We run a robotics laboratory and fit out our own test ceilings.
We need a small tethered climbing robot that hangs under a wire-mesh ceiling and travels along it hand over hand.

1. Quantity: two robots a year.
2. Ceiling: level welded mesh of 2 mm galvanised wire at 30 mm pitch both ways. The lengthwise wires lie 1.6 mm lower than the crosswise ones. The mesh may not be altered.
3. Travel: along a row of cells, at least one cell per step.
4. Holding: however few hands hold during a step, they must carry the whole robot at full reach, with 20 g of hanging cable. The structure must take three times the forces of that hang.
5. Loss of power: the robot must stay on the ceiling, at rest or in mid-step. At rest its drives should have next to nothing to hold.
6. Side reach: a free hand must get 60 mm to either side of the row, for our work on obstacles.
7. Space: at rest, cable to the bench aside, it must fit a lane 100 mm wide and 130 mm deep under the wires. There is 30 mm free above them.
8. Mass: at most 200 g without the cable to the bench, so that one panel can carry several robots.
9. Supply: our bench unit, 6 V, limited to 6 A. All drives stalled together must not trip it.
10. Repair: our technicians must be able to change any drive with hand tools.
11. Surroundings: a dry laboratory at room temperature.
12. Cost: this should be a cheap robot for its kind. We expect to break some and build them again.

# The design

**What one hand has to hold**

The hard case is item 4. I aim for 160 g, so with 20 g of cable the robot weighs 0.18 × 9.81 = 1.8 N. Stretched out from one hand, its centre of mass lies about 95 mm from that hand's axis. A single wire can't resist that moment, so each hand must take two wires and work them against each other.

Friction clamps held shut by these motors would need them on all the time and could drop the robot when the power fails. I choose hooks: prongs that go up through the mesh and over the wire. Each gripper has two opposed fingers on one axis. Turned against each other they grip; turned together they tilt the limb, so they are also the wrist. One motor for a geared pair of fingers and another for a wrist would need as many servos, plus gears and a further joint.

The fingers can hook across one cell or two. Across two cells the wires are 60 mm apart and the inner one lies 30 mm from the axis. The outer wire then pushes down with 1.8 × (95 − 30)/60 = 1.95 N. The finger leans 48° from upright, so the force across it is 1.95/sin 48° = 2.6 N. The wire bears 44.7 mm along the finger, which makes 0.12 N m. Across one cell the same sum gives 4.8 N down, 11 N across the finger and 0.5 N m, more than a small servo stalls at. Three cells are out of reach: half of that is 45 mm, and the wire sits 44.96 mm from the axis. So a gripper may carry the robot alone only across two cells, and the gait must respect that.

**Two limbs and no body**

A body with three limbs would always keep two hands on the mesh. But two finger servos and a joint servo add 32 g before any structure, which takes 160 g to 192 g. With housings and fingers it passes 200 g. I join two limbs directly at a two-axis joint.

Limb A is 70.5 mm from gripper axis to pitch axis: 44 mm to the end of the gripper block, 19 mm of servo housing ahead of the pitch axis, and a short neck. From the pitch axis to gripper B it is √(98.5² + 60²) = 115 mm. Together they reach 186 mm, enough for two-cell holds 150 and 180 mm apart, so the robot advances a cell at a time. The next hold, at 210 mm, would lengthen the far limb by 24 mm and use up the pitch servo's rated torque.

The swing axis leans less than 25° from upright while it turns, so its servo lifts little weight. Limb B rises from it and bends down 40° from its gripper, much as limb A slopes at 45°. That leaves the joint hanging in the V between the grippers.

**Torque against servos**

All six joints are direct drives by micro servos of one case size. I rate each at half its stall torque for the length of a step.

- Outer fingers: 0.12 N m needed. The stronger kind stalls at 0.32 and is rated at 0.16.
- Pitch: about 0.1 kg at 90 mm gives 0.1 × 9.81 × 0.09 = 0.09 N m, against 0.11 rated.
- Inner fingers: I estimate 0.07 N m against 0.11, still to be measured.

There is no second bearing. Each link hangs on its servo's own output shaft, which saves mass and parts but loads small bushes sideways. They have to go through the proof test too.

**A finger that misses the lengthwise wire**

The robot walks under a lengthwise wire, so one central prong would hit it. The finger is therefore a Y with prongs 31 mm apart, one on each side. The two fingers of a gripper are offset by 4 mm along their axis. Each prong still clears the lengthwise wires by about 10 mm, face to face.

At the root of each prong is a throat 1.2 mm deep. Its flank leans 35° toward the hub, so weight draws the finger shut. The price is that a gripper has to lift before it can open.

At the proof load of 4 N on each knuckle, the finger bends with 8 × 31 = 250 N mm at the horn's end hole. That gives about 2 MPa, so the horn pocket sizes the hub and stress does not. The nylon horn takes 8 × 44.7 = 360 N mm at that load, and its strength still has to be worked out.

**Making two a year**

No mould pays at this volume. I print 25 pieces of nine shapes in resin, which gives the fine ledges and pockets that the servos need. The walls round the servos are 1.85 mm, and 1.05 mm at the ends above the ear ledges. The prongs are separate because a finger printed on its back would put its layers straight across them. Printed flat, their layers run along the blade. Each is bonded in by a tenon and held by a 1.6 mm screw.

The pitch arm is milled from acetal. Its horn pocket has 0.05 mm of play a side, where a print needs 0.15. On a 13.5 mm horn and a 115 mm limb, that pocket costs 0.4 mm at the far gripper instead of 1.3. The printed channel that takes the arm has 0.15 mm a side of its own, which the clamped screw has to hold still.

Servos slide into their housings from the output side until the stubs of their ears meet ledges. Four screws draw a cover onto the servo, and the cover squeezes a 1 mm silicone gasket by 0.2 mm against the housing. That keeps the servo seated as long as the print is less than 0.2 mm short.

**Wires across the joint**

Three servo leads across the middle joint would be nine wires. I give each limb a servo board on a one-wire bus, so only supply, ground and signal run from limb to limb, in a slack loop. The swing servo's own lead loops up to limb B. A controller on limb B runs the gait. The tether plugs in under limb B, and twine through two holes in the beam takes its pull.

Limb A stalled draws 1 + 0.65 + 0.65 = 2.3 A, below its 2.6 A resettable fuse and 3 A contacts. The plug that brings supply to the controller has a fourth way, so it can't enter the fused outlet.

**Assembly and service**

Prongs and horn go onto each finger, the servo into its housing, then the finger onto the spline. Its shaft screw must go in now: once both units are on the limb, the hubs are 0.5 mm apart. Finger units then go onto the limbs, followed by boards and plugs, the pitch arm with the swing housing, and limb B. Tape and cord round limb A hold its leads and come last. To change a finger servo, the whole unit comes off by its link screws.

**Check against the brief**

1. Two a year: met, with no moulds.
2. Mesh: met; the prongs fit it as it is.
3. One cell per step: met in geometry at 150 and 180 mm; the full gait with both grippers is to be tested.
4. One-handed hold: outer finger and pitch are within rating on paper, pitch by only a fifth; to be tested. The proof load on the structure is also to be tested. At an outer finger it makes 3 × 0.12 = 0.36 N m, above the servo's 0.32 stall, so the joints must be locked for it.
5. Loss of power, and the drives' load at rest: to be tested. In mid-step the robot swings down under the holding gripper, and the throats have to keep it there; if they don't, they must be cut deeper.
6. Side reach: to be tested. The swing gives 71 mm at 90° either way, but the weight out to one side may roll the holding gripper on its wires. That moment is still to be worked out against prongs 31 mm apart; if it wins, the fork must be wider.
7. Space: met, for a lane of 100 by 130 mm with 30 mm above. It is 74 mm wide over the covers and under 85 mm over the servo leads, and 104 mm deep. The prongs stand about 17 mm above the wires.
8. Mass: 160 g by estimate; to be weighed.
9. Supply: met, 2 × 1 + 4 × 0.65 = 4.6 A with everything stalled, against 6 A.
10. Repair: met with hand tools. A new servo first has its ears trimmed, its bottom plate taken off and a small plug fitted, and on limb A the tape and cord are cut and renewed.
11. Dry room: met; the lead holes in the finger covers are open, so nothing is sealed against water or fine dust.
12. Cost: not costed; servos, connectors, boards and prints have to be priced before I can call it cheap.

I accept two more weaknesses. The robot can reach sideways but can't turn a corner in one step: 71 mm does not match the 60 or 90 mm that a two-cell hold there needs. The servos have no brakes, so they draw current throughout a step. One hazard stays open: only the controller keeps the two fingers of a gripper from meeting. Each servo board drives both fingers of its gripper, and needs its own limit on their angles before release.

design.py (build123d, millimetres) builds the pieces and their assembly, and ends with product, the parts list, where each made piece names the folder of its shop programs. Its other words: bodies: what moves as one, the first standing still; joins: how the copies of a body hold; joints: a tree, each at 0 in the pose drawn; flexible: thin and springy; cables: drawn only; order: each copy with the way it comes from, and how far; show: about six seconds of the product at work; stands: false if it is held, hung or bolted down; mounted: what a wall, door or bench holds; prop: only held or worked on; in_place: wound, tied or threaded where it sits; yearly: how many are made in a year; spec: the ratings, loads, sizes and flows of such a product; drives: what moves each axis; tools: tool points with their payload. Part 1 of 2:

FILE: design.py
"""Two limbs, a two-axis middle joint and two hook grippers, hanging under a wire mesh."""

import math
from functools import partial

from build123d import *


# Test mesh
MESH_Z = 200  # height of the gripped wires
MESH_PITCH, MESH_WIRE, MESH_WELD = 30, 2, 0.4
MESH_COLUMNS, MESH_ROWS, MESH_OVERHANG = range(-2, 9), range(-2, 3), 4  # a panel of the ceiling

# Servo: origin on the output axis in the deck, Z along the shaft, X toward the motor
CASE_L, CASE_W, CASE_H, CASE_NOSE = 23, 12, 17.5, 6
BOSS_D, BOSS_H, IDLER_X, IDLER_D = 11.6, 3, 6.5, 5
EAR_L, EAR_Z, EAR_T = 0.8, -6.5, 2.5  # stubs of the trimmed ears
MOTOR_X, MOTOR_D, MOTOR_H, BRUSH_D, BRUSH_H = 11, 9, 5, 5, 1.5
AMP_X, AMP_L, AMP_W, AMP_H = 1.5, 7, 7, 1.5  # the servo's own control board
CASE_SCREWS = [(x, y) for x in (-4.5, 15.5) for y in (-4.5, 4.5)]
CASE_PILOT_END = -0.8  # the case screws pass through the body and bite in the gear cover, which begins at the ears
SHAFT_D, SHAFT_ROOT, SHAFT_PLAY, SHAFT_THREAD = 5, -2, 0.06, 5
SPLINE_D, SPLINE_ROOT, SPLINE_TEETH, SPLINE_TOP = 4.8, 4.3, 20, 6  # micro servo spline, 20 teeth
CASE_X = CASE_L / 2 - CASE_NOSE

# Horn
HORN_HUB_D, HORN_FOOT, HORN_TOP, HORN_T = 7, 3.3, 7, 1.5
HORN_L, HORN_TIP_D, HORN_HOLE_D = 13.5, 4.6, 2.1  # the end hole is drilled out to pass a screw
HORN_SPARES, HORN_SPARE_D = (6, 8, 10), 1
HORN_BACK = HORN_TOP - HORN_T
SHAFT_SEAT, HORN_PILOT = 8.5, 4.2  # the seat of the shaft screw and the depth of the horn screw's pilot

# Fits and holes
FIT, LEAD_IN, CONTACT_GRIP = 0.15, 0.4, 0.03
M12, M12_CLEAR, M12_PILOT, M12_HEAD = 1.2, 1.4, 0.9, 3  # the servo's own case screws
M16, M16_CLEAR, M16_PILOT, M16_HEAD = 1.6, 1.8, 1.35, 3.4  # ISO 273; pilots of 0.85 d in resin
M2, M2_PITCH, M2_CLEAR, M2_PILOT, M2_HEAD = 2, 0.4, 2.2, 1.7, 4.4
PAN_M2 = (M2, 4, 1.6)  # ISO 7045: thread, head diameter and height
TAPPING_M12, TAPPING_M16, TAPPING_M2 = (M12, 2.3, 1), (M16, 3, 1.33), (M2, 3.8, 1.66)

# Servo housings and their covers
BOX_L, BOX_W, BOX_R = 27, 16, 0.6
COVER_T, COVER_R, HUMP_X, HUMP_T, HUMP_R, HUMP_NOSE_R = 4, 1, 5, 8.5, 2, 5
COVER_ROOF, COVER_POST_D, COVER_SINK, WELL_D, WELL_H = 1.7, 5.2, 1, 9.4, 7  # inside the covers
LEAD_X, LEAD_HOLE_D = -0.5, 6.6  # the hole passes the lead's plug
# The case screws draw the cover hard onto the servo, and its skirt goes round the case. Between skirt and housing they squeeze
# a gasket by 20%, whatever the print's size: its 75 N hold the ears on their ledges, and friction keeps the servo from knocking.
SKIRT_H, GASKET_T, GASKET_SQUEEZE = 0.8, 1, 0.2
CUP_T, PIP_D, PIP_H, NOTCH_W, NOTCH_H = 7, 9, 2.5, 4.4, 2.6
GROMMET_SQUEEZE, FLANGE_T, FLANGE_W, FLANGE_H = 0.4, 1, 3.6, 4
LEAD_Z, LEAD_W, LEAD_T = 1, 2.3, 0.7  # a servo lead in its grommet
BOX_END = CASE_X + BOX_L / 2
BOX_H = CASE_H - SKIRT_H - (GASKET_T - GASKET_SQUEEZE)

# Gripper: origin on the finger axis, X down the limb, Z out of its upper face
GRIP_GAP, BLOCK_W, BLOCK_END = 22, 14, 44
CHEEK_T, CHEEK_FILLET = 5, 4
RIB_L = 6
EYE_X, EYE_D, EYE_SINK = 28, 2.6, 1.2
WAY_L, WAY_H, WAY_R = 3.7, 6, 0.6  # the way for a servo lead and its plug through gripper B
SPIGOT_D, SPIGOT_H = 9, 1.3
CHEEK_SCREWS = [(41, -4.4), (41, 4.4)]
WINDOW_XS, WINDOW_L, WINDOW_H, WINDOW_R = (20.4, 36), 3.4, 12, 1
BLOCK_START = CASE_L - CASE_NOSE + FIT
CHEEK_IN = (GRIP_GAP - BLOCK_W) / 2
CHEEK_OUT = CHEEK_IN - CHEEK_T

# Finger, in its servo's frame: X along it, Y the way it closes
HUB_D, HUB_FACE, HUB_GAP = 14.6, 4, 0.5
STEM_L, STEM_T, STEM_W, RAMP_FROM, RAMP_TO = 30, 7.6, 10, 16, 23
FINGER_L, FORK_SPAN, FORK_ROOT, FORK_BLEND, BRANCH_W, KNUCKLE_D, FINGER_EDGE = 47, 31, 26.5, 8, 6.6, 8, 1.2
STEM_HOLE_X, STEM_HOLE_D = 22, 2.5
PRONG_L, PRONG_W, PRONG_T, PRONG_POINT, PRONG_TIP, PRONG_EDGE = 22, 5, 3.2, 4.5, 1.2, 0.4
# The wire lies in a throat at the root of each prong. Its flank leans toward the hub, so that weight draws the finger shut,
# with or without power; a gripper is lifted before it opens.
THROAT_DEPTH, THROAT_LEAN, THROAT_R = 1.2, 35, 0.6
TENON_L, TENON_W, TENON_R, BOND_LINE, PRONG_PILOT, PRONG_SINK = 5, 4, 1.2, 0.1, 4.5, 0.4
PRONG_HEAD = STEM_T - PRONG_SINK
HUB_BACK = (GRIP_GAP - HUB_GAP) / 2
FORK_Z, STEM_BACK = HUB_FACE + STEM_W / 2, HUB_FACE + STEM_W
PRONG_SEATS = [Pos(FINGER_L, STEM_T / 2, FORK_Z + side * FORK_SPAN / 2) * Rot(-90, 0, 0) for side in (-1, 1)]

# Limbs and middle joint
LIMB_A, PITCH_DECK = 70.5, -5
NECK_HOLE_D = 6.8
SWING_X, SWING_DECK = 27.5, 11
LIMB_B_X, LIMB_B_Z, LIMB_B_BEND = 71, 49, 40
SWING_HUB_D, SWING_HUB_TOP, BEAM_KNEE, BEAM_CHIN, BEAM_T, BEAM_DROP = 16, 12.6, 18, 6.5, 5.6, 1.5
TIE_X, TIE_YS, TIE_HOLE_D = 49, (1.5, 4.5), 1.4  # two holes in the beam, in the gripper's frame, for the tether's tie
ARM_DISC_D, ARM_L, ARM_W, ARM_T, ARM_NECK_R, ARM_END_R = 16, 17.5, 9.6, 3.5, 2.5, 1.5
ARM_RIM, ARM_RECESS, HORN_PLAY = 1.6, 0.5, 0.05
LUG_FROM, LUG_H, LUG_T, LUG_PILOT, LIP_H, TONGUE_T = 10.5, 13, 5, 7.6, 1.2, 2
BEAD_D, BEAD_L = 3.4, 13.5
GUSSET_FROM, GUSSET_T, GUSSET_TO = 11.8, 8.5, 3

# Boards: origin in the middle of the underside, X down the limb
BOARD_X, BOARD_L, BOARD_W, BOARD_T, BOARD_R = 31.5, 27, 26, 1, 1
PAD_T, PAD_L, PAD_W, PAD_R = 1.5, 25, 11, 1
PAD_NOTCH_L, PAD_NOTCH_Y = 4, -2.6
# Bus header and plug: Molex Nano-Fit, keyed and latched; the tails and pegs are clipped after soldering
HEADER_X, HEADER_YS, HEADER_PITCH, HEADER_HOLE, PEG_X, PEG_HOLE = -5, (0.9, -8.6), 2.5, 1.2, 7.18, 1.7
HEADER_FROM, HEADER_TO, HEADER_W, HEADER_H, HEADER_WALL, HEADER_KEY = 1.92, 10.38, 8.44, 4.4, 0.7, 1
PIN_SIDE, PIN_TAIL, NOSE_L, PLUG_L, PLUG_W, PLUG_H = 0.64, 2, 6.5, 8, 8, 3.4
LATCH_W, LATCH_T, LATCH_ROOT, CATCH_L, CATCH_H = 3, 0.6, 5, 2, 0.6
SLEEVE_L, SLEEVE_W = 10, 4.4
SUPPLY_PLUG_L, SUPPLY_PLUG_W, SUPPLY_PLUG_H, SUPPLY_PITCH = 16, 12, 6, 3
SOCKET_XS, SOCKET_Y, SOCKET_PITCH, SOCKET_HOLE = (2.5, 6.9, 11.3), 9.1, 1.25, 0.5  # PicoBlade
SOCKET_L, SOCKET_W, SOCKET_H, SOCKET_OFFSET, SOCKET_WALL, SOCKET_FLOOR = 5.5, 3.2, 4.2, -0.45, 0.5, 1
SOCKET_PIN, SOCKET_TAIL, SOCKET_KEY, MATED_H = 0.32, 2.3, 0.6, 4.9
# Controller socket and plug: Molex Pico-Lock, keyed and latched
LOCK_X, LOCK_Y, LOCK_PITCH, LOCK_FROM, LOCK_TO, LOCK_W, LOCK_H = 9.2, 7.6, 1.5, -2.8, 3.3, 8.25, 2
LOCK_WALL, LOCK_KEY, LOCK_NOSE, LOCK_END = 0.3, 0.6, 4.5, 4.8
# Link socket and plug: the same series with a fourth way, so that the live lead can't go in behind the fuse
LINK_LOCK_Y, LINK_LOCK_W = LOCK_PITCH / 2 - LOCK_Y, LOCK_W + LOCK_PITCH
PLUG_END = HEADER_TO + PLUG_L
WAYS = (-1, 0, 1)
VOLTS, MOST_AMPS = 6, 6  # the bench supply
SERVO_VOLTS, LIMB_STALL_AMPS = 5.5, (1, 0.65, 0.65)  # at a servo during a step; a limb's outer finger, inner finger and joint stalled

# Tape and binding on limb A: the inside of the wrap at each station, as corners (y, z)
TAPE_T, TAPE_R = 0.3, 1.5
TAPE_ROWS = [
    (31, [(-13.8, 11), (-3, 13.5), (12, 10.5), (13.7, -11.1), (2.5, -17), (-14.6, -16.5)]),
    (33, [(-15, 11.3), (-3, 14.5), (12.6, 10.6), (13.9, -11.1), (2, -18), (-15.6, -20.4)]),
    (40, [(-15, 11.6), (-4, 17), (14, 10.6), (14.2, -11.1), (2, -18), (-15.6, -20.4)]),
    (46.5, [(-15, 10.4), (-3, 15), (16.5, 10.2), (16.5, -10), (2, -18), (-15.6, -20.4)]),
    (51, [(-11, 8), (-4, 11.5), (20.4, 9.6), (20.4, -8.8), (-3, -13.5), (-11, -11.5)]),
    (55, [(-11, 4.5), (-4.5, 9.4), (22.2, 9.4), (22.2, -8), (-5.6, -8), (-11, -5)]),
    (59, [(-11.5, 3.5), (-4.5, 9.4), (22.2, 9.4), (22.2, -8), (-5.6, -8), (-11.5, -3.5)]),
]
CORD_D, CORD_TURNS, CORD_END, CORD_BITE = 0.9, 7, 58.4, 0.1
CORD_PITCHES = (1, 1, 1.2, 1.3, 1.2, 1)  # from turn to turn, at each corner

# The tether's knot, in the frame of gripper B, and the twine that ties it to the beam
KNOT_AT, KNOT_D, KNOT_L, KNOT_BORE = (64.5, 8.6, -13), 4.6, 2.5, 3.2
TIE_D, TIE_R, TIE_TOP, TIE_BELOW = 0.5, 0.6, 2.87, -4.5

LIMB_A_SLOPE = 45
HOOK_Y = STEM_T / 2 + MESH_WIRE / 2
HOOK_X = FINGER_L - PRONG_W / 2 + THROAT_DEPTH - MESH_WIRE / 2
HOOK_R = math.hypot(HOOK_X, HOOK_Y)
GRIPPER_A = Pos(0, 0, MESH_Z - math.sqrt(HOOK_R**2 - MESH_PITCH**2)) * Rot(0, LIMB_A_SLOPE, 0)
PITCH_AT = (GRIPPER_A * Pos(LIMB_A, 0, 0)).position
LINK_B = Vector(SWING_X + LIMB_B_X, 0, SWING_DECK + LIMB_B_Z)  # from the pitch axis to the axis of gripper B
LINK_B_RISE = math.degrees(math.atan2(LINK_B.Z, LINK_B.X))

# Gait: the lean of the outer and inner finger from upright, and how far the free gripper lifts, drops and swings
UNHOOKED, LET_GO, SLIP_OUT, TUCKED, REACHING = (38, 21), (71, 30), (71, 52), (50, 30), (88, 51)
STEP_LIFT, STEP_DROP, STEP_SWING, STEP_SHORT, STEP_TO = 2, 38, 60, 17, 6 * MESH_PITCH


def mesh_wire(column):
    return Vector(column * MESH_PITCH, 0, MESH_Z)


def corner_angle(a, b, opposite):
    """The angle of a triangle between its sides a and b."""
    return math.degrees(math.acos((a**2 + b**2 - opposite**2) / (2 * a * b)))


def arm_slope(column):
    """The slope of the pitch arm at which gripper B hangs on that wire."""
    wire = mesh_wire(column) - PITCH_AT
    return LINK_B_RISE - math.degrees(math.atan2(wire.Z, wire.X)) + corner_angle(LINK_B.length, wire.length, HOOK_R)


def finger_angle(servo, column):
    """The angle of a servo's finger when it bears on that wire."""
    wire = Plane(servo).to_local_coords(mesh_wire(column))
    return math.degrees(math.atan2(wire.Y, wire.X) - math.asin(HOOK_Y / math.hypot(wire.X, wire.Y)))


FLIP = Rot(180, 0, 0)
ARM_SLOPE = arm_slope(6)
MIDDLE = Pos(PITCH_AT) * Rot(0, ARM_SLOPE, 0)
LIMB_B = MIDDLE * Pos(SWING_X, 0, SWING_DECK)
GRIPPER_ON_B = Pos(LIMB_B_X, 0, LIMB_B_Z) * Rot(0, 0, 180) * Rot(0, LIMB_B_BEND, 0)
GRIPPER_B = LIMB_B * GRIPPER_ON_B
PITCH_ON_A = Plane((LIMB_A, PITCH_DECK, 0), x_dir=(-1, 0, 0), z_dir=(0, -1, 0)).location
SIDES = [Plane((0, side * GRIP_GAP / 2, 0), x_dir=(1, 0, 0), z_dir=(0, -side, 0)).location for side in (-1, 1)]

FINGER_SERVOS = [gripper * side for gripper in (GRIPPER_A, GRIPPER_B) for side in SIDES]  # outer A, inner A, outer B, inner B
JOINT_SERVOS = [GRIPPER_A * PITCH_ON_A, LIMB_B * Rot(0, 0, 90)]  # pitch, swing
FINGERS = [servo * Rot(0, 0, finger_angle(servo, column)) for servo, column in zip(FINGER_SERVOS, (-1, 1, 6, 5))]
PITCH_ARM = MIDDLE * Pos(0, PITCH_DECK, 0) * Rot(90, 0, 0)
SERVOS = FINGER_SERVOS + JOINT_SERVOS
OUTER_SERVOS, PLAIN_SERVOS = (1, 3), (2, 4, 5, 6)  # the outer fingers carry most, and have stronger servos of the same size
HORNS = FINGERS + [PITCH_ARM, LIMB_B]
PRONGS = [finger * seat for finger in FINGERS for seat in PRONG_SEATS]
PADS = [face * Pos(BOARD_X, 0, BOX_W / 2) for face in (GRIPPER_A * FLIP, GRIPPER_B * FLIP, GRIPPER_B)]
BOARDS = [pad * Pos(0, 0, PAD_T) for pad in PADS]  # servo board A, servo board B, controller
HEADERS = [BOARDS[board] * Pos(HEADER_X, HEADER_YS[row], BOARD_T) for board, row in ((0, 0), (1, 0), (1, 1))]  # harness, link, tether
KNOT = Pos(KNOT_AT) * Rot(0, -LIMB_B_BEND, 0)  # on gripper B
LOCKS = [BOARDS[2] * Pos(LOCK_X, y, BOARD_T) for y in (LOCK_Y, LINK_LOCK_Y)]  # harness, link
SOCKETS = [board * Pos(x, SOCKET_Y, BOARD_T) for board in BOARDS[:2] for x in SOCKET_XS]

UP = (Align.CENTER, Align.CENTER, Align.MIN)
DOWN = (Align.CENTER, Align.CENTER, Align.MAX)


# Shared features
def horn_outline(grow=0.0):
    return tapered_outline(HORN_HUB_D / 2 + grow, HORN_TIP_D / 2 + grow, HORN_L)


def tapered_outline(root, tip, length):
    """Two circles, at the origin and along X, and the tangents between them."""
    sin = (root - tip) / length
    cos = math.sqrt(1 - sin**2)
    with BuildSketch(mode=Mode.PRIVATE) as outline:
        with BuildLine():
            upper = Line((length + tip * sin, tip * cos), (root * sin, root * cos))
            lower = Line((root * sin, -root * cos), (length + tip * sin, -tip * cos))
            ThreePointArc(upper @ 1, (-root, 0), lower @ 0)
            ThreePointArc(lower @ 1, (length + tip, 0), upper @ 0)
        make_face()
    return outline.sketch


def spline_outline():
    with BuildSketch(mode=Mode.PRIVATE) as outline:
        radii = [SPLINE_D / 2, SPLINE_ROOT / 2] * SPLINE_TEETH
        Polygon(*[Vector(radius, 0).rotate(Axis.Z, 180 * k / SPLINE_TEETH) for k, radius in enumerate(radii)], align=None)
    return outline.sketch


def horn_seat():
    """The seat of a horn in a link: the pocket with its lead-in, the shaft screw's counterbore and the horn screw's pilot."""
    with BuildPart(mode=Mode.PRIVATE) as seat:
        extrude(Pos(0, 0, HUB_FACE) * horn_outline(FIT), HORN_TOP - HUB_FACE)
        loft([Pos(0, 0, HUB_FACE) * horn_outline(FIT + LEAD_IN), Pos(0, 0, HUB_FACE + LEAD_IN) * horn_outline(FIT)])
        with Locations((0, 0, HORN_TOP)):
            Cylinder(M2_CLEAR / 2, SHAFT_SEAT - HORN_TOP, align=UP)
        with Locations((0, 0, SHAFT_SEAT)):
            Cylinder(M2_HEAD / 2, SWING_HUB_TOP - SHAFT_SEAT, align=UP)
        with Locations((HORN_L, 0, HORN_TOP)):
            Cylinder(M16_PILOT / 2, HORN_PILOT, align=UP)
    return seat.part


def servo_box():
    with BuildPart(mode=Mode.PRIVATE) as box:
        with BuildSketch():
            with Locations((CASE_X, 0)):
                RectangleRounded(BOX_L, BOX_W, BOX_R)
        extrude(amount=-BOX_H)
    return box.part


def servo_room(above=0.0):
    """The way for a servo through its housing, with ledges for the stubs of its ears."""
    with BuildPart(mode=Mode.PRIVATE) as room:
        with Locations((CASE_X, 0, 0)):
            Box(CASE_L + 2 * FIT, CASE_W + 2 * FIT, CASE_H, align=DOWN)
        with Locations((CASE_X, 0, EAR_Z)):
            Box(CASE_L + 2 * (EAR_L + FIT), CASE_W + 2 * FIT, above - EAR_Z, align=UP)
        with BuildSketch(Plane.XY.offset(-LEAD_IN)):
            with Locations((CASE_X, 0)):
                Rectangle(CASE_L + 2 * (EAR_L + FIT), CASE_W + 2 * FIT)
        with BuildSketch():
            with Locations((CASE_X, 0)):
                Rectangle(CASE_L + 2 * (EAR_L + FIT), CASE_W + 2 * (FIT + LEAD_IN))
        loft()
    return room.part


def lead_way():
    """In a finger servo's frame: the way for a lead and its plug, through a cheek and half the block."""
    with BuildPart(mode=Mode.PRIVATE) as way:
        with BuildSketch(Plane.XY.offset(CHEEK_OUT)):
            with Locations((EYE_X, 0)):
                RectangleRounded(WAY_L, WAY_H, WAY_R)
        extrude(amount=CHEEK_T + BLOCK_W / 2)
    return way.part


def gripper_block():
    """The end of a limb that lies between the cheeks of two finger housings."""
    with BuildPart(mode=Mode.PRIVATE) as block:
        with Locations(((BLOCK_START + BLOCK_END) / 2, 0, 0)):
            Box(BLOCK_END - BLOCK_START, BLOCK_W, BOX_W)
        with BuildSketch(Plane.XZ):
            with Locations(*[(x, 0) for x in WINDOW_XS]):
                RectangleRounded(WINDOW_L, WINDOW_H, WINDOW_R)
        extrude(amount=BLOCK_W / 2, both=True, mode=Mode.SUBTRACT)
        for side in SIDES:
            with Locations(side * Pos(0, 0, CHEEK_IN) * Rot(180, 0, 0)):
                with Locations((EYE_X, 0)):
                    CounterBoreHole(M2_PILOT / 2, SPIGOT_D / 2 + FIT, SPIGOT_H + 2 * FIT, BLOCK_W / 2)
                with Locations(*CHEEK_SCREWS):
                    Hole(M2_PILOT / 2, BLOCK_W / 2)
    return block.part


def housing_with_cheek():
    with BuildPart(mode=Mode.PRIVATE) as housing:
        add(servo_box())
        # Cheek, blended into the end wall
        with BuildSketch(Plane.XZ) as cheek:
            Polygon((BLOCK_START, CHEEK_IN), (BLOCK_START, -BOX_H), (BOX_END, -BOX_H), (BOX_END, CHEEK_OUT),
                    (BLOCK_END, CHEEK_OUT), (BLOCK_END, CHEEK_IN), align=None)
            fillet(cheek.vertices().sort_by_distance((BOX_END, CHEEK_OUT))[0], CHEEK_FILLET)
            fillet(cheek.vertices().sort_by_distance((BLOCK_END, CHEEK_OUT))[0], BOX_R)
        extrude(amount=BOX_W / 2, both=True)
        with Locations((EYE_X, 0, CHEEK_IN)):
            Cylinder(SPIGOT_D / 2, SPIGOT_H, align=UP)
        chamfer(housing.faces().sort_by(Axis.Z)[-1].edges(), LEAD_IN)
        add(servo_room(CHEEK_IN), mode=Mode.SUBTRACT)
        # Two ribs carry the side walls up into the cheek
        for side in (-1, 1):
            with BuildSketch(Plane.XZ.offset(side * BOX_W / 2)):
                Polygon((BOX_END, CHEEK_IN), (BLOCK_START, CHEEK_IN), (BLOCK_START - RIB_L, 0), (BLOCK_START - RIB_L, -LEAD_IN),
                        (BOX_END, -LEAD_IN), align=None)
            extrude(amount=-side * ((BOX_W - CASE_W) / 2 - FIT))
        with Locations(*CHEEK_SCREWS):
            Hole(M2_CLEAR / 2)
    return housing.part


def case_frame():
    """The ring of a cover's skirt and of its gasket, round the servo's case."""
    with BuildSketch(mode=Mode.PRIVATE) as frame:
        with Locations((CASE_X, 0)):
            RectangleRounded(BOX_L, BOX_W, COVER_R)
            RectangleRounded(CASE_L + 2 * FIT, CASE_W + 2 * FIT, BOX_R, mode=Mode.SUBTRACT)
    return frame.sketch


def cover_room(depth):
    """The hollow of a cover, between its four screw posts."""
    with BuildPart(mode=Mode.PRIVATE) as room:
        with BuildSketch():
            with Locations((CASE_X, 0)):
                Rectangle(CASE_L, CASE_W)
            with Locations(*CASE_SCREWS):
                Circle(COVER_POST_D / 2, mode=Mode.SUBTRACT)
            with Locations((MOTOR_X, 0)):
                Circle(WELL_D / 2)
        extrude(amount=depth)
    return room.part


def arm_outline(inset=0.0):
    with BuildSketch(mode=Mode.PRIVATE) as outline:
        Circle(ARM_DISC_D / 2 - inset)
        Rectangle(ARM_L - inset / 2, ARM_W - 2 * inset, align=(Align.MIN, Align.CENTER))
        corners = outline.vertices().filter_by_position(Axis.X, 1, ARM_L).group_by(Axis.X)
        fillet(corners[0], ARM_NECK_R)
        fillet(outline.vertices().group_by(Axis.X)[-1], ARM_END_R + inset / 2)
    return outline.sketch


# Printed pieces
def make_finger():
    with BuildPart() as finger:
        # Y-shaped fork
        with BuildSketch(Plane.XZ.shift_origin((0, 0, FORK_Z))) as fork:
            Rectangle(STEM_L, STEM_W, align=(Align.MIN, Align.CENTER))
            for side in (-1, 1):
                branch = Vector(FINGER_L - FORK_ROOT, side * FORK_SPAN / 2)
                with Locations(Vector(FORK_ROOT, 0) + branch / 2):
                    SlotCenterToCenter(branch.length, BRANCH_W, rotation=math.degrees(math.atan2(branch.Y, branch.X)))
                with Locations((FINGER_L, side * FORK_SPAN / 2)):
                    Circle(KNUCKLE_D / 2)
            fillet(fork.vertices().filter_by_position(Axis.X, FORK_ROOT, STEM_L), FORK_BLEND)
        extrude(amount=STEM_T / 2, both=True)
        rims = [edge for face in finger.faces().filter_by(Axis.Y) for edge in face.edges()]
        fillet([edge for edge in rims if edge.center().X > STEM_L], FINGER_EDGE)
        # Hub and tapered stem
        extrude(Pos(0, 0, HUB_FACE) * tapered_outline(HUB_D / 2, STEM_T / 2, FORK_ROOT), STEM_W)
        # Relief for the hub of the other finger
        with BuildSketch(Plane.XZ):
            Polygon((-HUB_D, HUB_BACK), (RAMP_FROM, HUB_BACK), (RAMP_TO, STEM_BACK), (-HUB_D, STEM_BACK), align=None)
        extrude(amount=HUB_D, both=True, mode=Mode.SUBTRACT)
        add(horn_seat(), mode=Mode.SUBTRACT)
        with Locations((STEM_HOLE_X, 0, HUB_FACE)):
            Cylinder(STEM_HOLE_D / 2, STEM_W, align=UP, mode=Mode.SUBTRACT)
        # Mortises and screw holes for the prongs
        for seat in PRONG_SEATS:
            with BuildSketch(Plane(seat)):
                RectangleRounded(TENON_W + 2 * BOND_LINE, TENON_W + 2 * BOND_LINE, TENON_R + BOND_LINE)
            extrude(amount=-TENON_L, mode=Mode.SUBTRACT)
        with Locations(*[seat * Pos(0, 0, -STEM_T) * FLIP for seat in PRONG_SEATS]):
            CounterBoreHole(M16_CLEAR / 2, M16_HEAD / 2, PRONG_SINK, STEM_T)
    return finger.part


def make_prong():
    """Origin where the blade leaves the knuckle, Z toward its point, X away from the hub."""
    lean = math.radians(THROAT_LEAN)
    floor, heel = THROAT_DEPTH - PRONG_W / 2, MESH_WIRE / 2 * (1 + math.tan(lean / 2))
    with BuildPart() as prong:
        with BuildSketch(Plane.XZ):
            with BuildLine():
                Polyline((0, 0), (PRONG_W / 2, 0), (PRONG_W / 2, PRONG_L - PRONG_POINT), (PRONG_TIP / 2, PRONG_L), (0, PRONG_L))
                mirror(about=Plane.YZ)
            make_face()
        extrude(amount=PRONG_T / 2, both=True)
        chamfer([edge for face in prong.faces().filter_by(Axis.Y) for edge in face.edges() if edge.center().Z > PRONG_EDGE], PRONG_EDGE)
        # Throat for the wire
        with BuildSketch(Plane.XZ) as throat:
            Polygon((floor - PRONG_W, 0), (floor, 0), (floor, heel), (floor - PRONG_W, heel + PRONG_W / math.tan(lean)), align=None)
            fillet(throat.vertices().group_by(Axis.X)[-1], THROAT_R)
        extrude(amount=PRONG_T, both=True, mode=Mode.SUBTRACT)
        # Tenon, bonded into the knuckle; its screw ends short of the blade
        with BuildSketch():
            RectangleRounded(TENON_W, TENON_W, TENON_R)
        extrude(amount=-TENON_L)
        chamfer(prong.faces().sort_by(Axis.Z)[0].edges(), PRONG_EDGE)
        with Locations((0, 0, -TENON_L)):
            Cylinder(M16_PILOT / 2, PRONG_PILOT, align=UP, mode=Mode.SUBTRACT)
    return prong.part


def make_finger_housing():
    """For gripper A: a third screw goes through the spigot."""
    with BuildPart() as housing:
        add(housing_with_cheek())
        with Locations(Pos(EYE_X, 0, CHEEK_OUT) * FLIP):
            CounterBoreHole(EYE_D / 2, M2_HEAD / 2, EYE_SINK)
    return housing.part


def make_finger_housing_b():
    """For gripper B: a servo lead goes through the spigot."""
    with BuildPart() as housing:
        add(housing_with_cheek())
        add(lead_way(), mode=Mode.SUBTRACT)
    return housing.part


def make_finger_cover():
    """Origin in the face that bears on the servo, Z outward."""
    with BuildPart() as cover:
        with BuildSketch():
            with Locations((CASE_X, 0)):
                RectangleRounded(BOX_L, BOX_W, COVER_R)
        extrude(amount=COVER_T)
        extrude(case_frame(), -SKIRT_H)
        # Hump over the motor
        with BuildSketch(Plane.XY.offset(COVER_T)) as hump:
            with Locations(((HUMP_X + BOX_END) / 2, 0)):
                Rectangle(BOX_END - HUMP_X, BOX_W)
            fillet(hump.vertices().group_by(Axis.X)[0], HUMP_NOSE_R)
            fillet(hump.vertices().group_by(Axis.X)[-1], HUMP_R)
        extrude(amount=HUMP_T - COVER_T)
        fillet(cover.faces().sort_by(Axis.Z)[-1].edges(), BOX_R)
        add(cover_room(COVER_T - COVER_ROOF), mode=Mode.SUBTRACT)
        with Locations((MOTOR_X, 0)):
            Cylinder(WELL_D / 2, WELL_H, align=UP, mode=Mode.SUBTRACT)
        with Locations((LEAD_X, 0, COVER_T)):
            CounterSinkHole(LEAD_HOLE_D / 2, LEAD_HOLE_D / 2 + LEAD_IN)
        with Locations(*[(x, y, HUMP_T if x > HUMP_X else COVER_T) for x, y in CASE_SCREWS]):
            CounterBoreHole(M12_CLEAR / 2, M12_HEAD / 2, COVER_SINK, HUMP_T)
    return cover.part


def make_joint_cover():
    """Origin in the face that bears on the servo, Z outward."""
    with BuildPart() as cover:
        with BuildSketch():
            with Locations((CASE_X, 0)):
                RectangleRounded(BOX_L, BOX_W, COVER_R)
        extrude(amount=CUP_T)
        extrude(case_frame(), -SKIRT_H)
        fillet(cover.faces().sort_by(Axis.Z)[-1].edges(), BOX_R)
        # Round boss over the motor's end
        with Locations((MOTOR_X, 0, CUP_T)):
            Cylinder(PIP_D / 2, PIP_H, align=UP)
        fillet(cover.faces().sort_by(Axis.Z)[-1].edges(), BOX_R)
        add(cover_room(CUP_T - COVER_ROOF), mode=Mode.SUBTRACT)
        with Locations((MOTOR_X, 0)):
            Cylinder(BRUSH_D / 2 + LEAD_IN, WELL_H, align=UP, mode=Mode.SUBTRACT)
        # Notch for the lead
        with Locations((-CASE_NOSE, 0, -SKIRT_H)):
            Box(CASE_NOSE, NOTCH_W, SKIRT_H + NOTCH_H, align=UP, mode=Mode.SUBTRACT)
        with Locations(*[(x, y, CUP_T) for x, y in CASE_SCREWS]):
            CounterBoreHole(M12_CLEAR / 2, M12_HEAD / 2, COVER_SINK, HUMP_T)
    return cover.part


def make_limb_a():
    with BuildPart() as limb:
        add(gripper_block())
        add(PITCH_ON_A * servo_box())
        # Neck, with a round hole through it
        neck_end = LIMB_A - BOX_END + BOX_R
        with BuildSketch():
            Polygon((BLOCK_END, -BLOCK_W / 2), (neck_end, PITCH_DECK), (neck_end, PITCH_DECK + BOX_H),
                    (BLOCK_END, BLOCK_W / 2), align=None)
        extrude(amount=BOX_W / 2, both=True)
        with Locations(((BLOCK_END + neck_end) / 2, (2 * PITCH_DECK + BOX_H) / 4)):
            Hole(NECK_HOLE_D / 2)
        add(PITCH_ON_A * servo_room(), mode=Mode.SUBTRACT)
    return limb.part


def make_limb_b():
    """Origin in the deck of the swing servo."""
    roots = [(GRIPPER_ON_B * Pos(BLOCK_END - LEAD_IN, 0, side * BEAM_T / 2 - BEAM_DROP)).position for side in (-1, 1)]
    with BuildPart() as limb:
        # Cranked beam from the hub to the gripper block
        with BuildSketch(Plane.XZ):
            Polygon((0, HUB_FACE), (SWING_HUB_D / 2, HUB_FACE), (BEAM_KNEE + BEAM_DROP, BEAM_CHIN),
                    *[(root.X, root.Z) for root in roots], (BEAM_KNEE, SWING_HUB_TOP), (0, SWING_HUB_TOP), align=None)
        extrude(amount=BLOCK_W / 2, both=True)
        with Locations((0, 0, HUB_FACE)):
            Cylinder(SWING_HUB_D / 2, SWING_HUB_TOP - HUB_FACE, align=UP)
        add(GRIPPER_ON_B * gripper_block())
        add([GRIPPER_ON_B * side * lead_way() for side in SIDES], mode=Mode.SUBTRACT)
        with Locations(*[GRIPPER_ON_B * Pos(TIE_X, y, 0) for y in TIE_YS]):
            Cylinder(TIE_HOLE_D / 2, BOX_W, mode=Mode.SUBTRACT)
        add(horn_seat(), mode=Mode.SUBTRACT)
    return limb.part


def make_swing_housing():
    """In the swing servo's frame: the pitch axis runs along X, at Y = SWING_X."""
    face = PITCH_DECK - HORN_BACK
    with BuildPart() as housing:
        add(servo_box())
        # Round bead down the end wall
        with Locations((BOX_END - BOX_L, 0)):
            Cylinder(BEAD_D / 2, BEAD_L, align=DOWN)
        fillet(housing.faces().filter_by(Plane.XY).sort_by_distance((BOX_END - BOX_L, 0, -BEAD_L))[0].edges().filter_by(GeomType.CIRCLE), BOX_R)
        # Lug and gusset that carry the pitch arm
        with BuildSketch(Plane.XY.offset(-SWING_DECK)):
            Polygon((face - LIP_H, BOX_W / 2 + LEAD_IN), (face + LUG_T / 2 + BOX_R, BOX_W / 2 - BOX_R),
                    (GUSSET_TO, BOX_W / 2 - BOX_R), (face + GUSSET_T, SWING_X - GUSSET_FROM), (face + LUG_T, SWING_X - GUSSET_FROM),
                    (face + LUG_T, SWING_X - LUG_FROM), (face - LIP_H, SWING_X - LUG_FROM), align=None)
        extrude(amount=LUG_H / 2, both=True)
        # Tongue with an eye round the hub of the pitch horn: eye and screw carry the pitch torque
        with BuildSketch(Plane.YZ.offset(face)):
            with Locations((SWING_X, -SWING_DECK)):
                Circle(LUG_H / 2)
                Rectangle(LUG_FROM, LUG_H, align=(Align.MAX, Align.CENTER))
        extrude(amount=TONGUE_T)
        with Locations(Pos(face, SWING_X, -SWING_DECK) * Rot(0, -90, 0)):
            CounterSinkHole(HORN_HUB_D / 2 + FIT, HORN_HUB_D / 2 + FIT + LEAD_IN, TONGUE_T, 90)
        # Channel that locates the arm
        with Locations(Pos(face, SWING_X - HORN_L, -SWING_DECK) * Rot(0, -90, 0)):
            Box(ARM_W + 2 * FIT, ARM_L, LIP_H, align=UP, mode=Mode.SUBTRACT)
            Hole(M2_PILOT / 2, LUG_PILOT)
        # Room beside the lug for the gasket and the cover
        with Locations((CASE_X, 0, -BOX_H)):
            Box(BOX_L + 2 * LEAD_IN, BOX_W + 2 * LEAD_IN, CUP_T, align=DOWN, mode=Mode.SUBTRACT)
        add(servo_room(), mode=Mode.SUBTRACT)
    return housing.part


# Milled and cut pieces
def make_pitch_arm():
    """Origin on the pitch axis, in the back face."""
    with BuildPart() as arm:
        extrude(arm_outline(), ARM_T)
        extrude(horn_outline(HORN_PLAY), HORN_T, mode=Mode.SUBTRACT)
        extrude(Pos(0, 0, ARM_T) * arm_outline(ARM_RIM), -ARM_RECESS, mode=Mode.SUBTRACT)
        with Locations((0, 0), (HORN_L, 0)):
            Hole(M2_CLEAR / 2)
    return arm.part


def make_board_pad():
    with BuildPart() as pad:
        with BuildSketch():
            RectangleRounded(PAD_L, PAD_W, PAD_R)
            with Locations((HEADER_X, PAD_NOTCH_Y)):
                RectangleRounded(PAD_NOTCH_L, PAD_W, PAD_R, align=(Align.CENTER, Align.MIN), mode=Mode.SUBTRACT)
        extrude(amount=PAD_T)
    return pad.part


def make_servo_gasket():
    with BuildPart() as gasket:
        extrude(case_frame(), GASKET_T)
    return gasket.part


def make_servo_board():
    with BuildPart() as board:
        with BuildSketch():
            RectangleRounded(BOARD_L, BOARD_W, BOARD_R)
            with Locations(*[(HEADER_X, y + way * HEADER_PITCH) for y in HEADER_YS for way in WAYS]):
                Circle(HEADER_HOLE / 2, mode=Mode.SUBTRACT)
            with Locations(*[(HEADER_X + PEG_X, y + side * HEADER_PITCH) for y in HEADER_YS for side in (-1, 1)]):
                Circle(PEG_HOLE / 2, mode=Mode.SUBTRACT)
            with Locations(*[(x, SOCKET_Y + way * SOCKET_PITCH) for x in SOCKET_XS for way in WAYS]):
                Circle(SOCKET_HOLE / 2, mode=Mode.SUBTRACT)
        extrude(amount=BOARD_T)
    return board.part


def make_controller_board():
    with BuildPart() as board:
        with BuildSketch():
            RectangleRounded(BOARD_L, BOARD_W, BOARD_R)
        extrude(amount=BOARD_T)
    return board.part


# Bought pieces
def make_servo_case():
    with BuildPart() as case:
        with BuildSketch():
            with Locations((CASE_X, 0)):
                RectangleRounded(CASE_L, CASE_W, BOX_R)
        extrude(amount=-CASE_H)
        with Locations((CASE_X, 0, EAR_Z)):
            Box(CASE_L + 2 * EAR_L, CASE_W, EAR_T, align=UP)
        Cylinder(BOSS_D / 2, BOSS_H, align=UP)
        with Locations((IDLER_X, 0)):
            Cylinder(IDLER_D / 2, BOSS_H, align=UP)
        with Locations((MOTOR_X, 0, -CASE_H)):
            Cylinder(MOTOR_D / 2, MOTOR_H, align=DOWN)
            Cylinder(BRUSH_D / 2, MOTOR_H + BRUSH_H, align=DOWN)
        with Locations((AMP_X, 0, -CASE_H)):
            Box(AMP_L, AMP_W, AMP_H, align=DOWN)
        with Locations((0, 0, SHAFT_ROOT)):
            Cylinder(SHAFT_D / 2, BOSS_H - SHAFT_ROOT, align=UP, mode=Mode.SUBTRACT)
        with Locations(*[(x, y, -CASE_H) for x, y in CASE_SCREWS]):
            Cylinder(M12_CLEAR / 2, CASE_H + EAR_Z, align=UP, mode=Mode.SUBTRACT)
            Cylinder(M12_PILOT / 2, CASE_H + CASE_PILOT_END, align=UP, mode=Mode.SUBTRACT)
    return case.part


def make_servo_output():
    with BuildPart() as output:
        with Locations((0, 0, SHAFT_ROOT)):
            Cylinder((SHAFT_D - SHAFT_PLAY) / 2, HORN_FOOT - SHAFT_ROOT, align=UP)
        extrude(Pos(0, 0, HORN_FOOT) * spline_outline(), SPLINE_TOP - HORN_FOOT)
        with Locations((0, 0, SPLINE_TOP)):
            Hole(M2 / 2, SHAFT_THREAD)
    return output.part


def make_grommet():
    """In the joint cover's frame. The cover squeezes it onto the lead, and its flange lies behind the wall."""
    with BuildPart() as grommet:
        with Locations((-CASE_NOSE, 0, -SKIRT_H)):
            Box((BOX_L - CASE_L) / 2, NOTCH_W, SKIRT_H + NOTCH_H + GROMMET_SQUEEZE, align=(Align.MAX, Align.CENTER, Align.MIN))
        with Locations((-CASE_NOSE, 0)):
            Box(FLANGE_T, FLANGE_W, FLANGE_H, align=(Align.MIN, Align.CENTER, Align.MIN))
        with Locations((-CASE_NOSE, 0, LEAD_Z)):
            Box(CASE_NOSE, LEAD_W, LEAD_T, mode=Mode.SUBTRACT)
    return grommet.part


def make_horn():
    with BuildPart() as horn:
        extrude(Pos(0, 0, HORN_BACK) * horn_outline(), HORN_T)
        with Locations((0, 0, HORN_FOOT)):
            Cylinder(HORN_HUB_D / 2, HORN_BACK - HORN_FOOT, align=UP)
        extrude(Pos(0, 0, HORN_FOOT) * spline_outline(), SPLINE_TOP - HORN_FOOT, mode=Mode.SUBTRACT)
        with Locations((0, 0), (HORN_L, 0)):
            Hole(HORN_HOLE_D / 2)
        with Locations(*[(x, 0) for x in HORN_SPARES]):
            Hole(HORN_SPARE_D / 2)
    return horn.part


def make_screw(kind, length, tapping=False):
    """Pan head with a cross recess; a tapping screw has a point."""
    d, head_d, head_h = kind
    tip = [(0.1 * d, -length), (d / 2, 0.8 * d - length)] if tapping else [(0.38 * d, -length), (d / 2, 0.12 * d - length)]
    with BuildPart() as screw:
        with BuildSketch(Plane.XZ) as half:
            Polygon((0, -length), *tip, (d / 2, 0), (head_d / 2, 0), (head_d / 2, head_h), (0, head_h), align=None)
            fillet(half.vertices().sort_by_distance((head_d / 2, head_h))[0], head_h / 2)
        revolve(axis=Axis.Z)
        with Locations(Pos(0, 0, head_h), Pos(0, 0, head_h) * Rot(0, 0, 90)):
            Box(head_d / 2, d / 4, 0.6 * head_h, align=DOWN, mode=Mode.SUBTRACT)
    return screw.part


def keyed_nose(face, length, width, height, wall, key, grip):
    """What a lying plug puts into its socket, back from the socket's face. Two cut corners let it go in one way only."""
    with BuildPart(mode=Mode.PRIVATE) as nose:
        with BuildSketch(Plane.YZ.offset(face)) as outline:
            with Locations((0, height / 2)):
                Rectangle(width - 2 * wall + grip, height - 2 * wall + grip)
            chamfer(outline.vertices().group_by(Axis.Y)[0], key)
        extrude(amount=-length)
    return nose.part


def make_bus_header():
    """Origin where the middle pin enters the board."""
    rise = HEADER_H / 2
    with BuildPart() as header:
        with Locations(((HEADER_FROM + HEADER_TO) / 2, 0)):
            Box(HEADER_TO - HEADER_FROM, HEADER_W, HEADER_H, align=UP)
        add(keyed_nose(HEADER_TO, NOSE_L, HEADER_W, HEADER_H, HEADER_WALL, HEADER_KEY, 0), mode=Mode.SUBTRACT)
        # Catch for the plug's latch
        with BuildSketch(Plane.XZ.shift_origin((HEADER_TO, 0, HEADER_H))):
            Polygon((-CATCH_L, 0), (0, 0), (-CATCH_L, CATCH_H), align=None)
        extrude(amount=LATCH_W / 2, both=True)
        with Locations(*[(0, way * HEADER_PITCH, rise) for way in WAYS]):
            Box(PIN_SIDE, PIN_SIDE, PIN_SIDE)
            Box(PIN_SIDE, PIN_SIDE, rise + PIN_TAIL, align=DOWN)
            Box(HEADER_FROM, PIN_SIDE, PIN_SIDE, align=(Align.MIN, Align.CENTER, Align.CENTER))
        with Locations(*[(PEG_X, side * HEADER_PITCH) for side in (-1, 1)]):
            Cylinder((PEG_HOLE - FIT) / 2, BOARD_T, align=DOWN)
    return header.part


def make_bus_plug():
    hook, under = -CATCH_L - HORN_PLAY, CATCH_H + HORN_PLAY
    with BuildPart() as plug:
        with Locations((HEADER_TO, 0, HEADER_H / 2)):
            Box(PLUG_L, PLUG_W, PLUG_H, align=(Align.MIN, Align.CENTER, Align.CENTER))
        chamfer(plug.edges().filter_by(Axis.X), LEAD_IN)
        add(keyed_nose(HEADER_TO, NOSE_L, HEADER_W, HEADER_H, HEADER_WALL, HEADER_KEY, 0))
        # Latch
        with BuildSketch(Plane.XZ.shift_origin((HEADER_TO, 0, HEADER_H))):
            Polygon((hook, HORN_PLAY), (hook, under), (LATCH_ROOT, under), (LATCH_ROOT, -PLUG_H / 2), (PLUG_L - LATCH_T, -PLUG_H / 2),
                    (PLUG_L - LATCH_T, under + LATCH_T), (hook - CATCH_L, under + LATCH_T), (hook - CATCH_L, under), align=None)
        extrude(amount=LATCH_W / 2, both=True)
    return plug.part


def make_tether_plug():
    """A bus plug with a shrunk sleeve as its strain relief."""
    with BuildPart() as plug:
        add(make_bus_plug())
        for x, width in ((PLUG_END, PLUG_W - 2 * LEAD_IN), (PLUG_END + SLEEVE_L, SLEEVE_W)):
            with BuildSketch(Plane.YZ.offset(x)):
                with Locations((0, HEADER_H / 2)):
                    SlotOverall(width, PLUG_H - 2 * LEAD_IN)
        loft()
    return plug.part


def make_controller_socket(width=LOCK_W):
    with BuildPart() as socket:
        with Locations(((LOCK_FROM + LOCK_TO) / 2, 0)):
            Box(LOCK_TO - LOCK_FROM, width, LOCK_H, align=UP)
        add(keyed_nose(LOCK_TO, LOCK_NOSE, width, LOCK_H, LOCK_WALL, LOCK_KEY, 0), mode=Mode.SUBTRACT)
    return socket.part


def make_controller_plug(width=LOCK_W):
    with BuildPart() as plug:
        with Locations(((LOCK_TO + LOCK_END) / 2, 0, LOCK_H / 2)):
            Box(LOCK_END - LOCK_TO, width, LOCK_H - LOCK_WALL)
        add(keyed_nose(LOCK_TO, LOCK_NOSE, width, LOCK_H, LOCK_WALL, LOCK_KEY, CONTACT_GRIP))
    return plug.part


def make_link_socket():
    return make_controller_socket(LINK_LOCK_W)


def make_link_plug():
    return make_controller_plug(LINK_LOCK_W)


def make_supply_plug():
    with BuildPart() as plug:
        Box(SUPPLY_PLUG_L, SUPPLY_PLUG_W, SUPPLY_PLUG_H, align=(Align.MIN, Align.CENTER, Align.MIN))
        chamfer(plug.edges().filter_by(Axis.X).group_by(Axis.Z)[-1], SUPPLY_PLUG_H / 4)
        with Locations(Plane.YZ.offset(SUPPLY_PLUG_L)):
            with Locations(*[(way * SUPPLY_PITCH, SUPPLY_PLUG_H / 2) for way in WAYS]):
                Hole(SUPPLY_PITCH / 3, SUPPLY_PLUG_L / 2)
    return plug.part


def make_servo_plug(grip=CONTACT_GRIP):
    with BuildPart() as plug:
        with BuildSketch(Plane.XY.offset(SOCKET_FLOOR)) as outline:
            with Locations((SOCKET_OFFSET, 0)):
                Rectangle(SOCKET_W - 2 * SOCKET_WALL + grip, SOCKET_L - 2 * SOCKET_WALL + grip)
            chamfer(outline.vertices().group_by(Axis.X)[0], SOCKET_KEY)
        extrude(amount=SOCKET_H - SOCKET_FLOOR)
        with Locations((SOCKET_OFFSET, 0, SOCKET_H)):
            Box(SOCKET_W, SOCKET_L, MATED_H - SOCKET_H, align=UP)
    return plug.part


def make_servo_socket():
    with BuildPart() as socket:
        with Locations((SOCKET_OFFSET, 0)):
            Box(SOCKET_W, SOCKET_L, SOCKET_H, align=UP)
        add(make_servo_plug(0), mode=Mode.SUBTRACT)
        with Locations(*[(0, way * SOCKET_PITCH) for way in WAYS]):
            Box(SOCKET_PIN, SOCKET_PIN, SOCKET_TAIL, align=DOWN)
    return socket.part


def wrap_body(grow):
    with BuildPart(mode=Mode.PRIVATE) as wrap:
        for x, corners in TAPE_ROWS:
            with BuildSketch(Plane.YZ.offset(x)) as section:
                Polygon(*corners[::-1], align=None)
                fillet(section.vertices(), TAPE_R)
                if grow:
                    offset(amount=grow)
        loft(ruled=True)
    return wrap.part


def make_tape():
    with BuildPart() as tape:
        add(wrap_body(TAPE_T))
        add(wrap_body(0), mode=Mode.SUBTRACT)
    return tape.part


def cord_corner(x, k):
    """Where the cord turns round corner k of the tape, at station x."""
    (x0, near), (x1, far) = next(pair for pair in zip(TAPE_ROWS, TAPE_ROWS[1:]) if x <= pair[1][0])
    share = (x - x0) / (x1 - x0)
    before, here, after = [Vector(x, *near[i]) * (1 - share) + Vector(x, *far[i]) * share for i in (k - 1, k, (k + 1) % len(near))]
    left, right = (here - before).normalized(), (here - after).normalized()
    stand_off = TAPE_T + CORD_D / 2 - CORD_BITE
    return here + (left + right) * (stand_off / left.cross(right).length)


def make_binding():
    points = [cord_corner(CORD_END - (turn + k / len(CORD_PITCHES)) * pitch, k)
              for turn in range(CORD_TURNS) for k, pitch in enumerate(CORD_PITCHES)]
    with BuildPart() as binding:
        with BuildLine() as path:
            FilletPolyline(*points, radius=TAPE_R + TAPE_T + CORD_D / 2)
        with BuildSketch(Plane(points[0], z_dir=points[1] - points[0])):
            Circle(CORD_D / 2)
        sweep(path=path.wire())
    return binding.part


def make_tether_tie():
    """In the frame of gripper B: twine that is hitched round the tether and goes through both holes in the beam."""
    ends = [Plane(KNOT).from_local_coords((side * TIE_D, -(KNOT_D + KNOT_BORE) / 4, 0)) for side in (1, -1)]
    points = [ends[0], *[(TIE_X, y, z) for y, heights in zip(TIE_YS, ((TIE_BELOW, TIE_TOP), (TIE_TOP, TIE_BELOW))) for z in heights], ends[1]]
    with BuildPart() as tie:
        with BuildLine() as path:
            FilletPolyline(*points, radius=TIE_R)
        with BuildSketch(Plane(points[0], z_dir=Vector(points[1]) - points[0])):
            Circle(TIE_D / 2)
        sweep(path=path.wire())
        with Locations(KNOT):
            Cylinder(KNOT_D / 2, KNOT_L)
            Cylinder(KNOT_BORE / 2, KNOT_L, mode=Mode.SUBTRACT)
    return tie.part

def make_mesh():
    """Origin on the gripped wires, above the axis of gripper A."""
    xs, ys = [k * MESH_PITCH for k in MESH_COLUMNS], [k * MESH_PITCH for k in MESH_ROWS]
    with BuildPart() as mesh:
        with Locations(*[(x, 0, 0) for x in xs]):
            Cylinder(MESH_WIRE / 2, ys[-1] - ys[0] + 2 * MESH_OVERHANG, rotation=(90, 0, 0))
        with Locations(*[((xs[0] + xs[-1]) / 2, y, MESH_WELD - MESH_WIRE) for y in ys]):
            Cylinder(MESH_WIRE / 2, xs[-1] - xs[0] + 2 * MESH_OVERHANG, rotation=(0, 90, 0))
    return mesh.part


SUPPLY_PLUG = Pos(150, 45, 0)
COVERS = [servo * Pos(0, 0, -CASE_H) * FLIP for servo in SERVOS]
SHORT_CASE_SCREWS = [cover * Pos(x, y, COVER_T - COVER_SINK) for cover in COVERS[:4] for x, y in CASE_SCREWS[:2]]
LONG_CASE_SCREWS = [cover * Pos(x, y, HUMP_T - COVER_SINK) for cover in COVERS[:4] for x, y in CASE_SCREWS[2:]]
LONG_CASE_SCREWS += [cover * Pos(x, y, CUP_T - COVER_SINK) for cover in COVERS[4:] for x, y in CASE_SCREWS]

if __name__ == "__main__":
    finger, prong = make_finger(), make_prong()
    housing, housing_b, finger_cover, joint_cover = make_finger_housing(), make_finger_housing_b(), make_finger_cover(), make_joint_cover()
    servo_case, servo_output, horn, gasket = make_servo_case(), make_servo_output(), make_horn(), make_servo_gasket()
    pad, servo_board = make_board_pad(), make_servo_board()
    header, bus_plug, socket, servo_plug = make_bus_header(), make_bus_plug(), make_servo_socket(), make_servo_plug()
    short_screw, long_screw = make_screw(TAPPING_M12, 18, tapping=True), make_screw(TAPPING_M12, 22, tapping=True)
    horn_screw, prong_screw = make_screw(TAPPING_M16, 5, tapping=True), make_screw(TAPPING_M16, 6, tapping=True)
    link_screw, shaft_screw, grommet = make_screw(TAPPING_M2, 10, tapping=True), make_screw(PAN_M2, 6), make_grommet()
    assembly = Compound(children=[
        Pos(0, 0, MESH_Z) * make_mesh(),  # Mesh-1
        GRIPPER_A * make_limb_a(),  # Limb A-1
        LIMB_B * make_limb_b(),  # Limb B-1
        JOINT_SERVOS[1] * make_swing_housing(),  # Swing housing-1
        PITCH_ARM * Pos(0, 0, HORN_BACK) * make_pitch_arm(),  # Pitch arm-1
        *[place * housing for place in FINGER_SERVOS[:2]],  # Finger housing
        *[place * housing_b for place in FINGER_SERVOS[2:]],  # Finger housing B
        *[place * finger_cover for place in COVERS[:4]],  # Finger cover
        *[place * joint_cover for place in COVERS[4:]],  # Joint cover
        *[place * finger for place in FINGERS],  # Finger
        *[place * prong for place in PRONGS],  # Prong
        *[SERVOS[n - 1] * servo_case for n in PLAIN_SERVOS],  # Servo case
        *[HORNS[n - 1] * servo_output for n in PLAIN_SERVOS],  # Servo output
        *[SERVOS[n - 1] * servo_case for n in OUTER_SERVOS],  # Outer servo case
        *[HORNS[n - 1] * servo_output for n in OUTER_SERVOS],  # Outer servo output
        *[place * Pos(0, 0, -SKIRT_H) * FLIP * gasket for place in COVERS],  # Servo gasket
        *[place * grommet for place in COVERS[4:]],  # Grommet
        *[place * horn for place in HORNS],  # Horn
        *[place * short_screw for place in SHORT_CASE_SCREWS],  # Short case screw
        *[place * long_screw for place in LONG_CASE_SCREWS],  # Long case screw
        *[place * Pos(0, 0, SHAFT_SEAT) * shaft_screw for place in HORNS],  # Shaft screw, thread lock
        *[place * Pos(HORN_L, 0, HORN_BACK) * FLIP * horn_screw for place in (*FINGERS, LIMB_B)],  # Horn screw
        *[place * Pos(0, 0, -PRONG_HEAD) * FLIP * prong_screw for place in PRONGS],  # Prong screw
        *[place * Pos(x, y, CHEEK_OUT) * FLIP * link_screw for place in FINGER_SERVOS for x, y in CHEEK_SCREWS],  # Link screw
        *[place * Pos(EYE_X, 0, CHEEK_OUT + EYE_SINK) * FLIP * link_screw for place in FINGER_SERVOS[:2]],  # Link screw
        PITCH_ARM * Pos(HORN_L, 0, SHAFT_SEAT) * link_screw,  # Link screw-11
        *[place * pad for place in PADS],  # Board pad
        *[place * servo_board for place in BOARDS[:2]],  # Servo board
        BOARDS[2] * make_controller_board(),  # Controller board-1
        *[place * header for place in HEADERS],  # Bus header
        *[place * bus_plug for place in HEADERS[:2]],  # Bus plug
        HEADERS[2] * make_tether_plug(),  # Tether plug-1
        GRIPPER_B * make_tether_tie(),  # Tether tie-1
        LOCKS[0] * make_controller_socket(),  # Controller socket-1
        LOCKS[0] * make_controller_plug(),  # Controller plug-1
        LOCKS[1] * make_link_socket(),  # Link socket-1
        LOCKS[1] * make_link_plug(),  # Link plug-1
        SUPPLY_PLUG * make_supply_plug(),  # Supply plug-1
        *[place * socket for place in SOCKETS],  # Servo socket
        *[place * servo_plug for place in SOCKETS],  # Servo plug
        GRIPPER_A * make_tape(),  # Tape wrap-1
        GRIPPER_A * make_binding(),  # Binding cord-1
    ])


# Wiring
GROUND, ON_A, ON_MIDDLE, ON_B = "outer finger A", "limb A", "middle link", "limb B"
# Wires have thin-wall ETFE insulation
SERVO_WIRES = [(0.7, "black plastic"), (0.7, "#d83a20 plastic"), (0.7, "#efe4cf plastic")]  # AWG 28
HARNESS_WIRES = [(1.1, "#e8601c plastic"), (1.1, "#d42a30 plastic"), (0.9, "#8f86d8 plastic")]  # AWG 24, serial line AWG 26
LINK_WIRES = [(1.1, "black plastic"), (1.1, "#8a2418 plastic"), (0.9, "#8a2418 plastic")]  # AWG 24, serial line AWG 26
TETHER_WIRES = [(1.3, "black plastic"), (1.3, "#d42a30 plastic"), (0.8, "#d42a30 plastic")]  # AWG 20, serial line AWG 26
THREAD_D, THREAD_LOOP = 0.3, [((-2, -12, 3), (0, 0, 1)), ((-4, -11, 14), (0, 0, 1)), ((-2.5, -11, 16), (1, 0, 0)), ((5, -12, 15), (1, 0, 0))]
TURN_X, TURN_Y, TURN_H = 1.8, 5.2, 8.3  # the loop of a servo lead over its plug
TWIST_STEPS, TWIST_SHORT = 7, 3  # a lead's half twist takes so many steps of its path, and is done so many before its end


def digits(vector, places=2):
    return [round(value, places) for value in vector]


def axis_of(frame, x=0, y=0, z=1):
    return digits(Plane(frame).from_local_coords((x, y, z)) - frame.position, 4)


def corners(body, frame, *points):
    return [(body, (frame * Pos(*point)).position) for point in points]


def terminal(body, frame, at, across, pitch):
    """The middle one of three contacts, the way from the ground contact to the signal contact, and their spacing."""
    return body, (frame * Pos(*at)).position, Plane(frame).from_local_coords(across) - frame.position, pitch


def lead(wires, start, through, end, pitch):
    """Three wires side by side from terminal to terminal, on a curve that rounds off the corners between.
    Ground goes to ground and signal to signal: a lead that would arrive crossed gets a half twist."""
    bodies, points = zip(start[:2], *through, end[:2])
    joins = [points[0], *((a + b) / 2 for a, b in zip(points[1:-2], points[2:-1])), points[-1]]
    path = [(bodies[0], points[0], points[1] - points[0])]
    for k, (a, b) in enumerate(zip(joins, joins[1:]), 1):
        path += [(bodies[k], (a + points[k] * 2 + b) / 4, b - a), (bodies[k + (b is joins[-1])], b, points[k + 1] - points[k])]
    path = [(body, point, way.normalized()) for body, point, way in path]

    def carried(across, steps):
        for _, _, way in steps:
            across = (across - way * across.dot(way)).normalized()
            yield across

    ahead, behind = list(carried(start[2], path)), list(carried(end[2], path[::-1]))[::-1]
    turn = math.copysign(1, ahead[-1].dot(behind[-1]))
    shares = [(k / (len(path) - 1)) ** 3 for k in range(len(path))]
    pitches = [start[3], *[pitch] * (len(path) - 2), end[3]]
    twists = [180 * (turn < 0) * min(max(1 + (k + TWIST_SHORT) / TWIST_STEPS, 0), 1) for k in range(1 - len(path), 1)]
    spread = [(a * (1 - share) + b * turn * share).normalized().rotate(Axis((0, 0, 0), way), twist) * gap
              for a, b, share, gap, twist, (_, _, way) in zip(ahead, behind, shares, pitches, twists, path)]
    return [{"d": d, "finish": finish,
             "through": [[body, digits(point + side * row), digits(way)] for (body, point, way), side in zip(path, spread)]}
            for row, (d, finish) in zip(WAYS, wires)]


def servo_lead(body, socket, through, servo, servo_body):
    """From a socket, round the edge of its board, to the hole in a finger cover or the notch in a joint cover."""
    plug = terminal(body, SOCKETS[socket], (SOCKET_OFFSET, 0, MATED_H), (0, 1, 0), SOCKET_PITCH)
    turn = corners(body, SOCKETS[socket], (SOCKET_OFFSET, 0, TURN_H), (TURN_X, TURN_Y, TURN_H), (TURN_X, TURN_Y, 0))
    if servo < len(FINGER_SERVOS):
        outlet, solder = [(LEAD_X, 0, -CASE_H - 10)], (LEAD_X, 0, -CASE_H - AMP_H)
    else:
        *outlet, solder = [(x, 0, -CASE_H - LEAD_Z) for x in (-14, -4, AMP_X - AMP_L / 2)]
    pads = terminal(servo_body, SERVOS[servo], solder, (0, 1, 0), 0.8)
    return lead(SERVO_WIRES, plug, turn + through + corners(servo_body, SERVOS[servo], *outlet), pads, 0.7)


def bus_terminal(body, header, sleeve=0, pitch=HEADER_PITCH):
    return terminal(body, HEADERS[header], (PLUG_END + sleeve, 0, HEADER_H / 2), (0, 1, 0), pitch)


def lock_terminal(side):
    return terminal(ON_B, BOARDS[2], (LOCK_X + LOCK_END, side * LOCK_Y, BOARD_T + LOCK_H / 2), (0, -1, 0), LOCK_PITCH)


on_a, on_middle, on_b = partial(corners, ON_A, GRIPPER_A), partial(corners, ON_MIDDLE, MIDDLE), partial(corners, ON_B, GRIPPER_B)
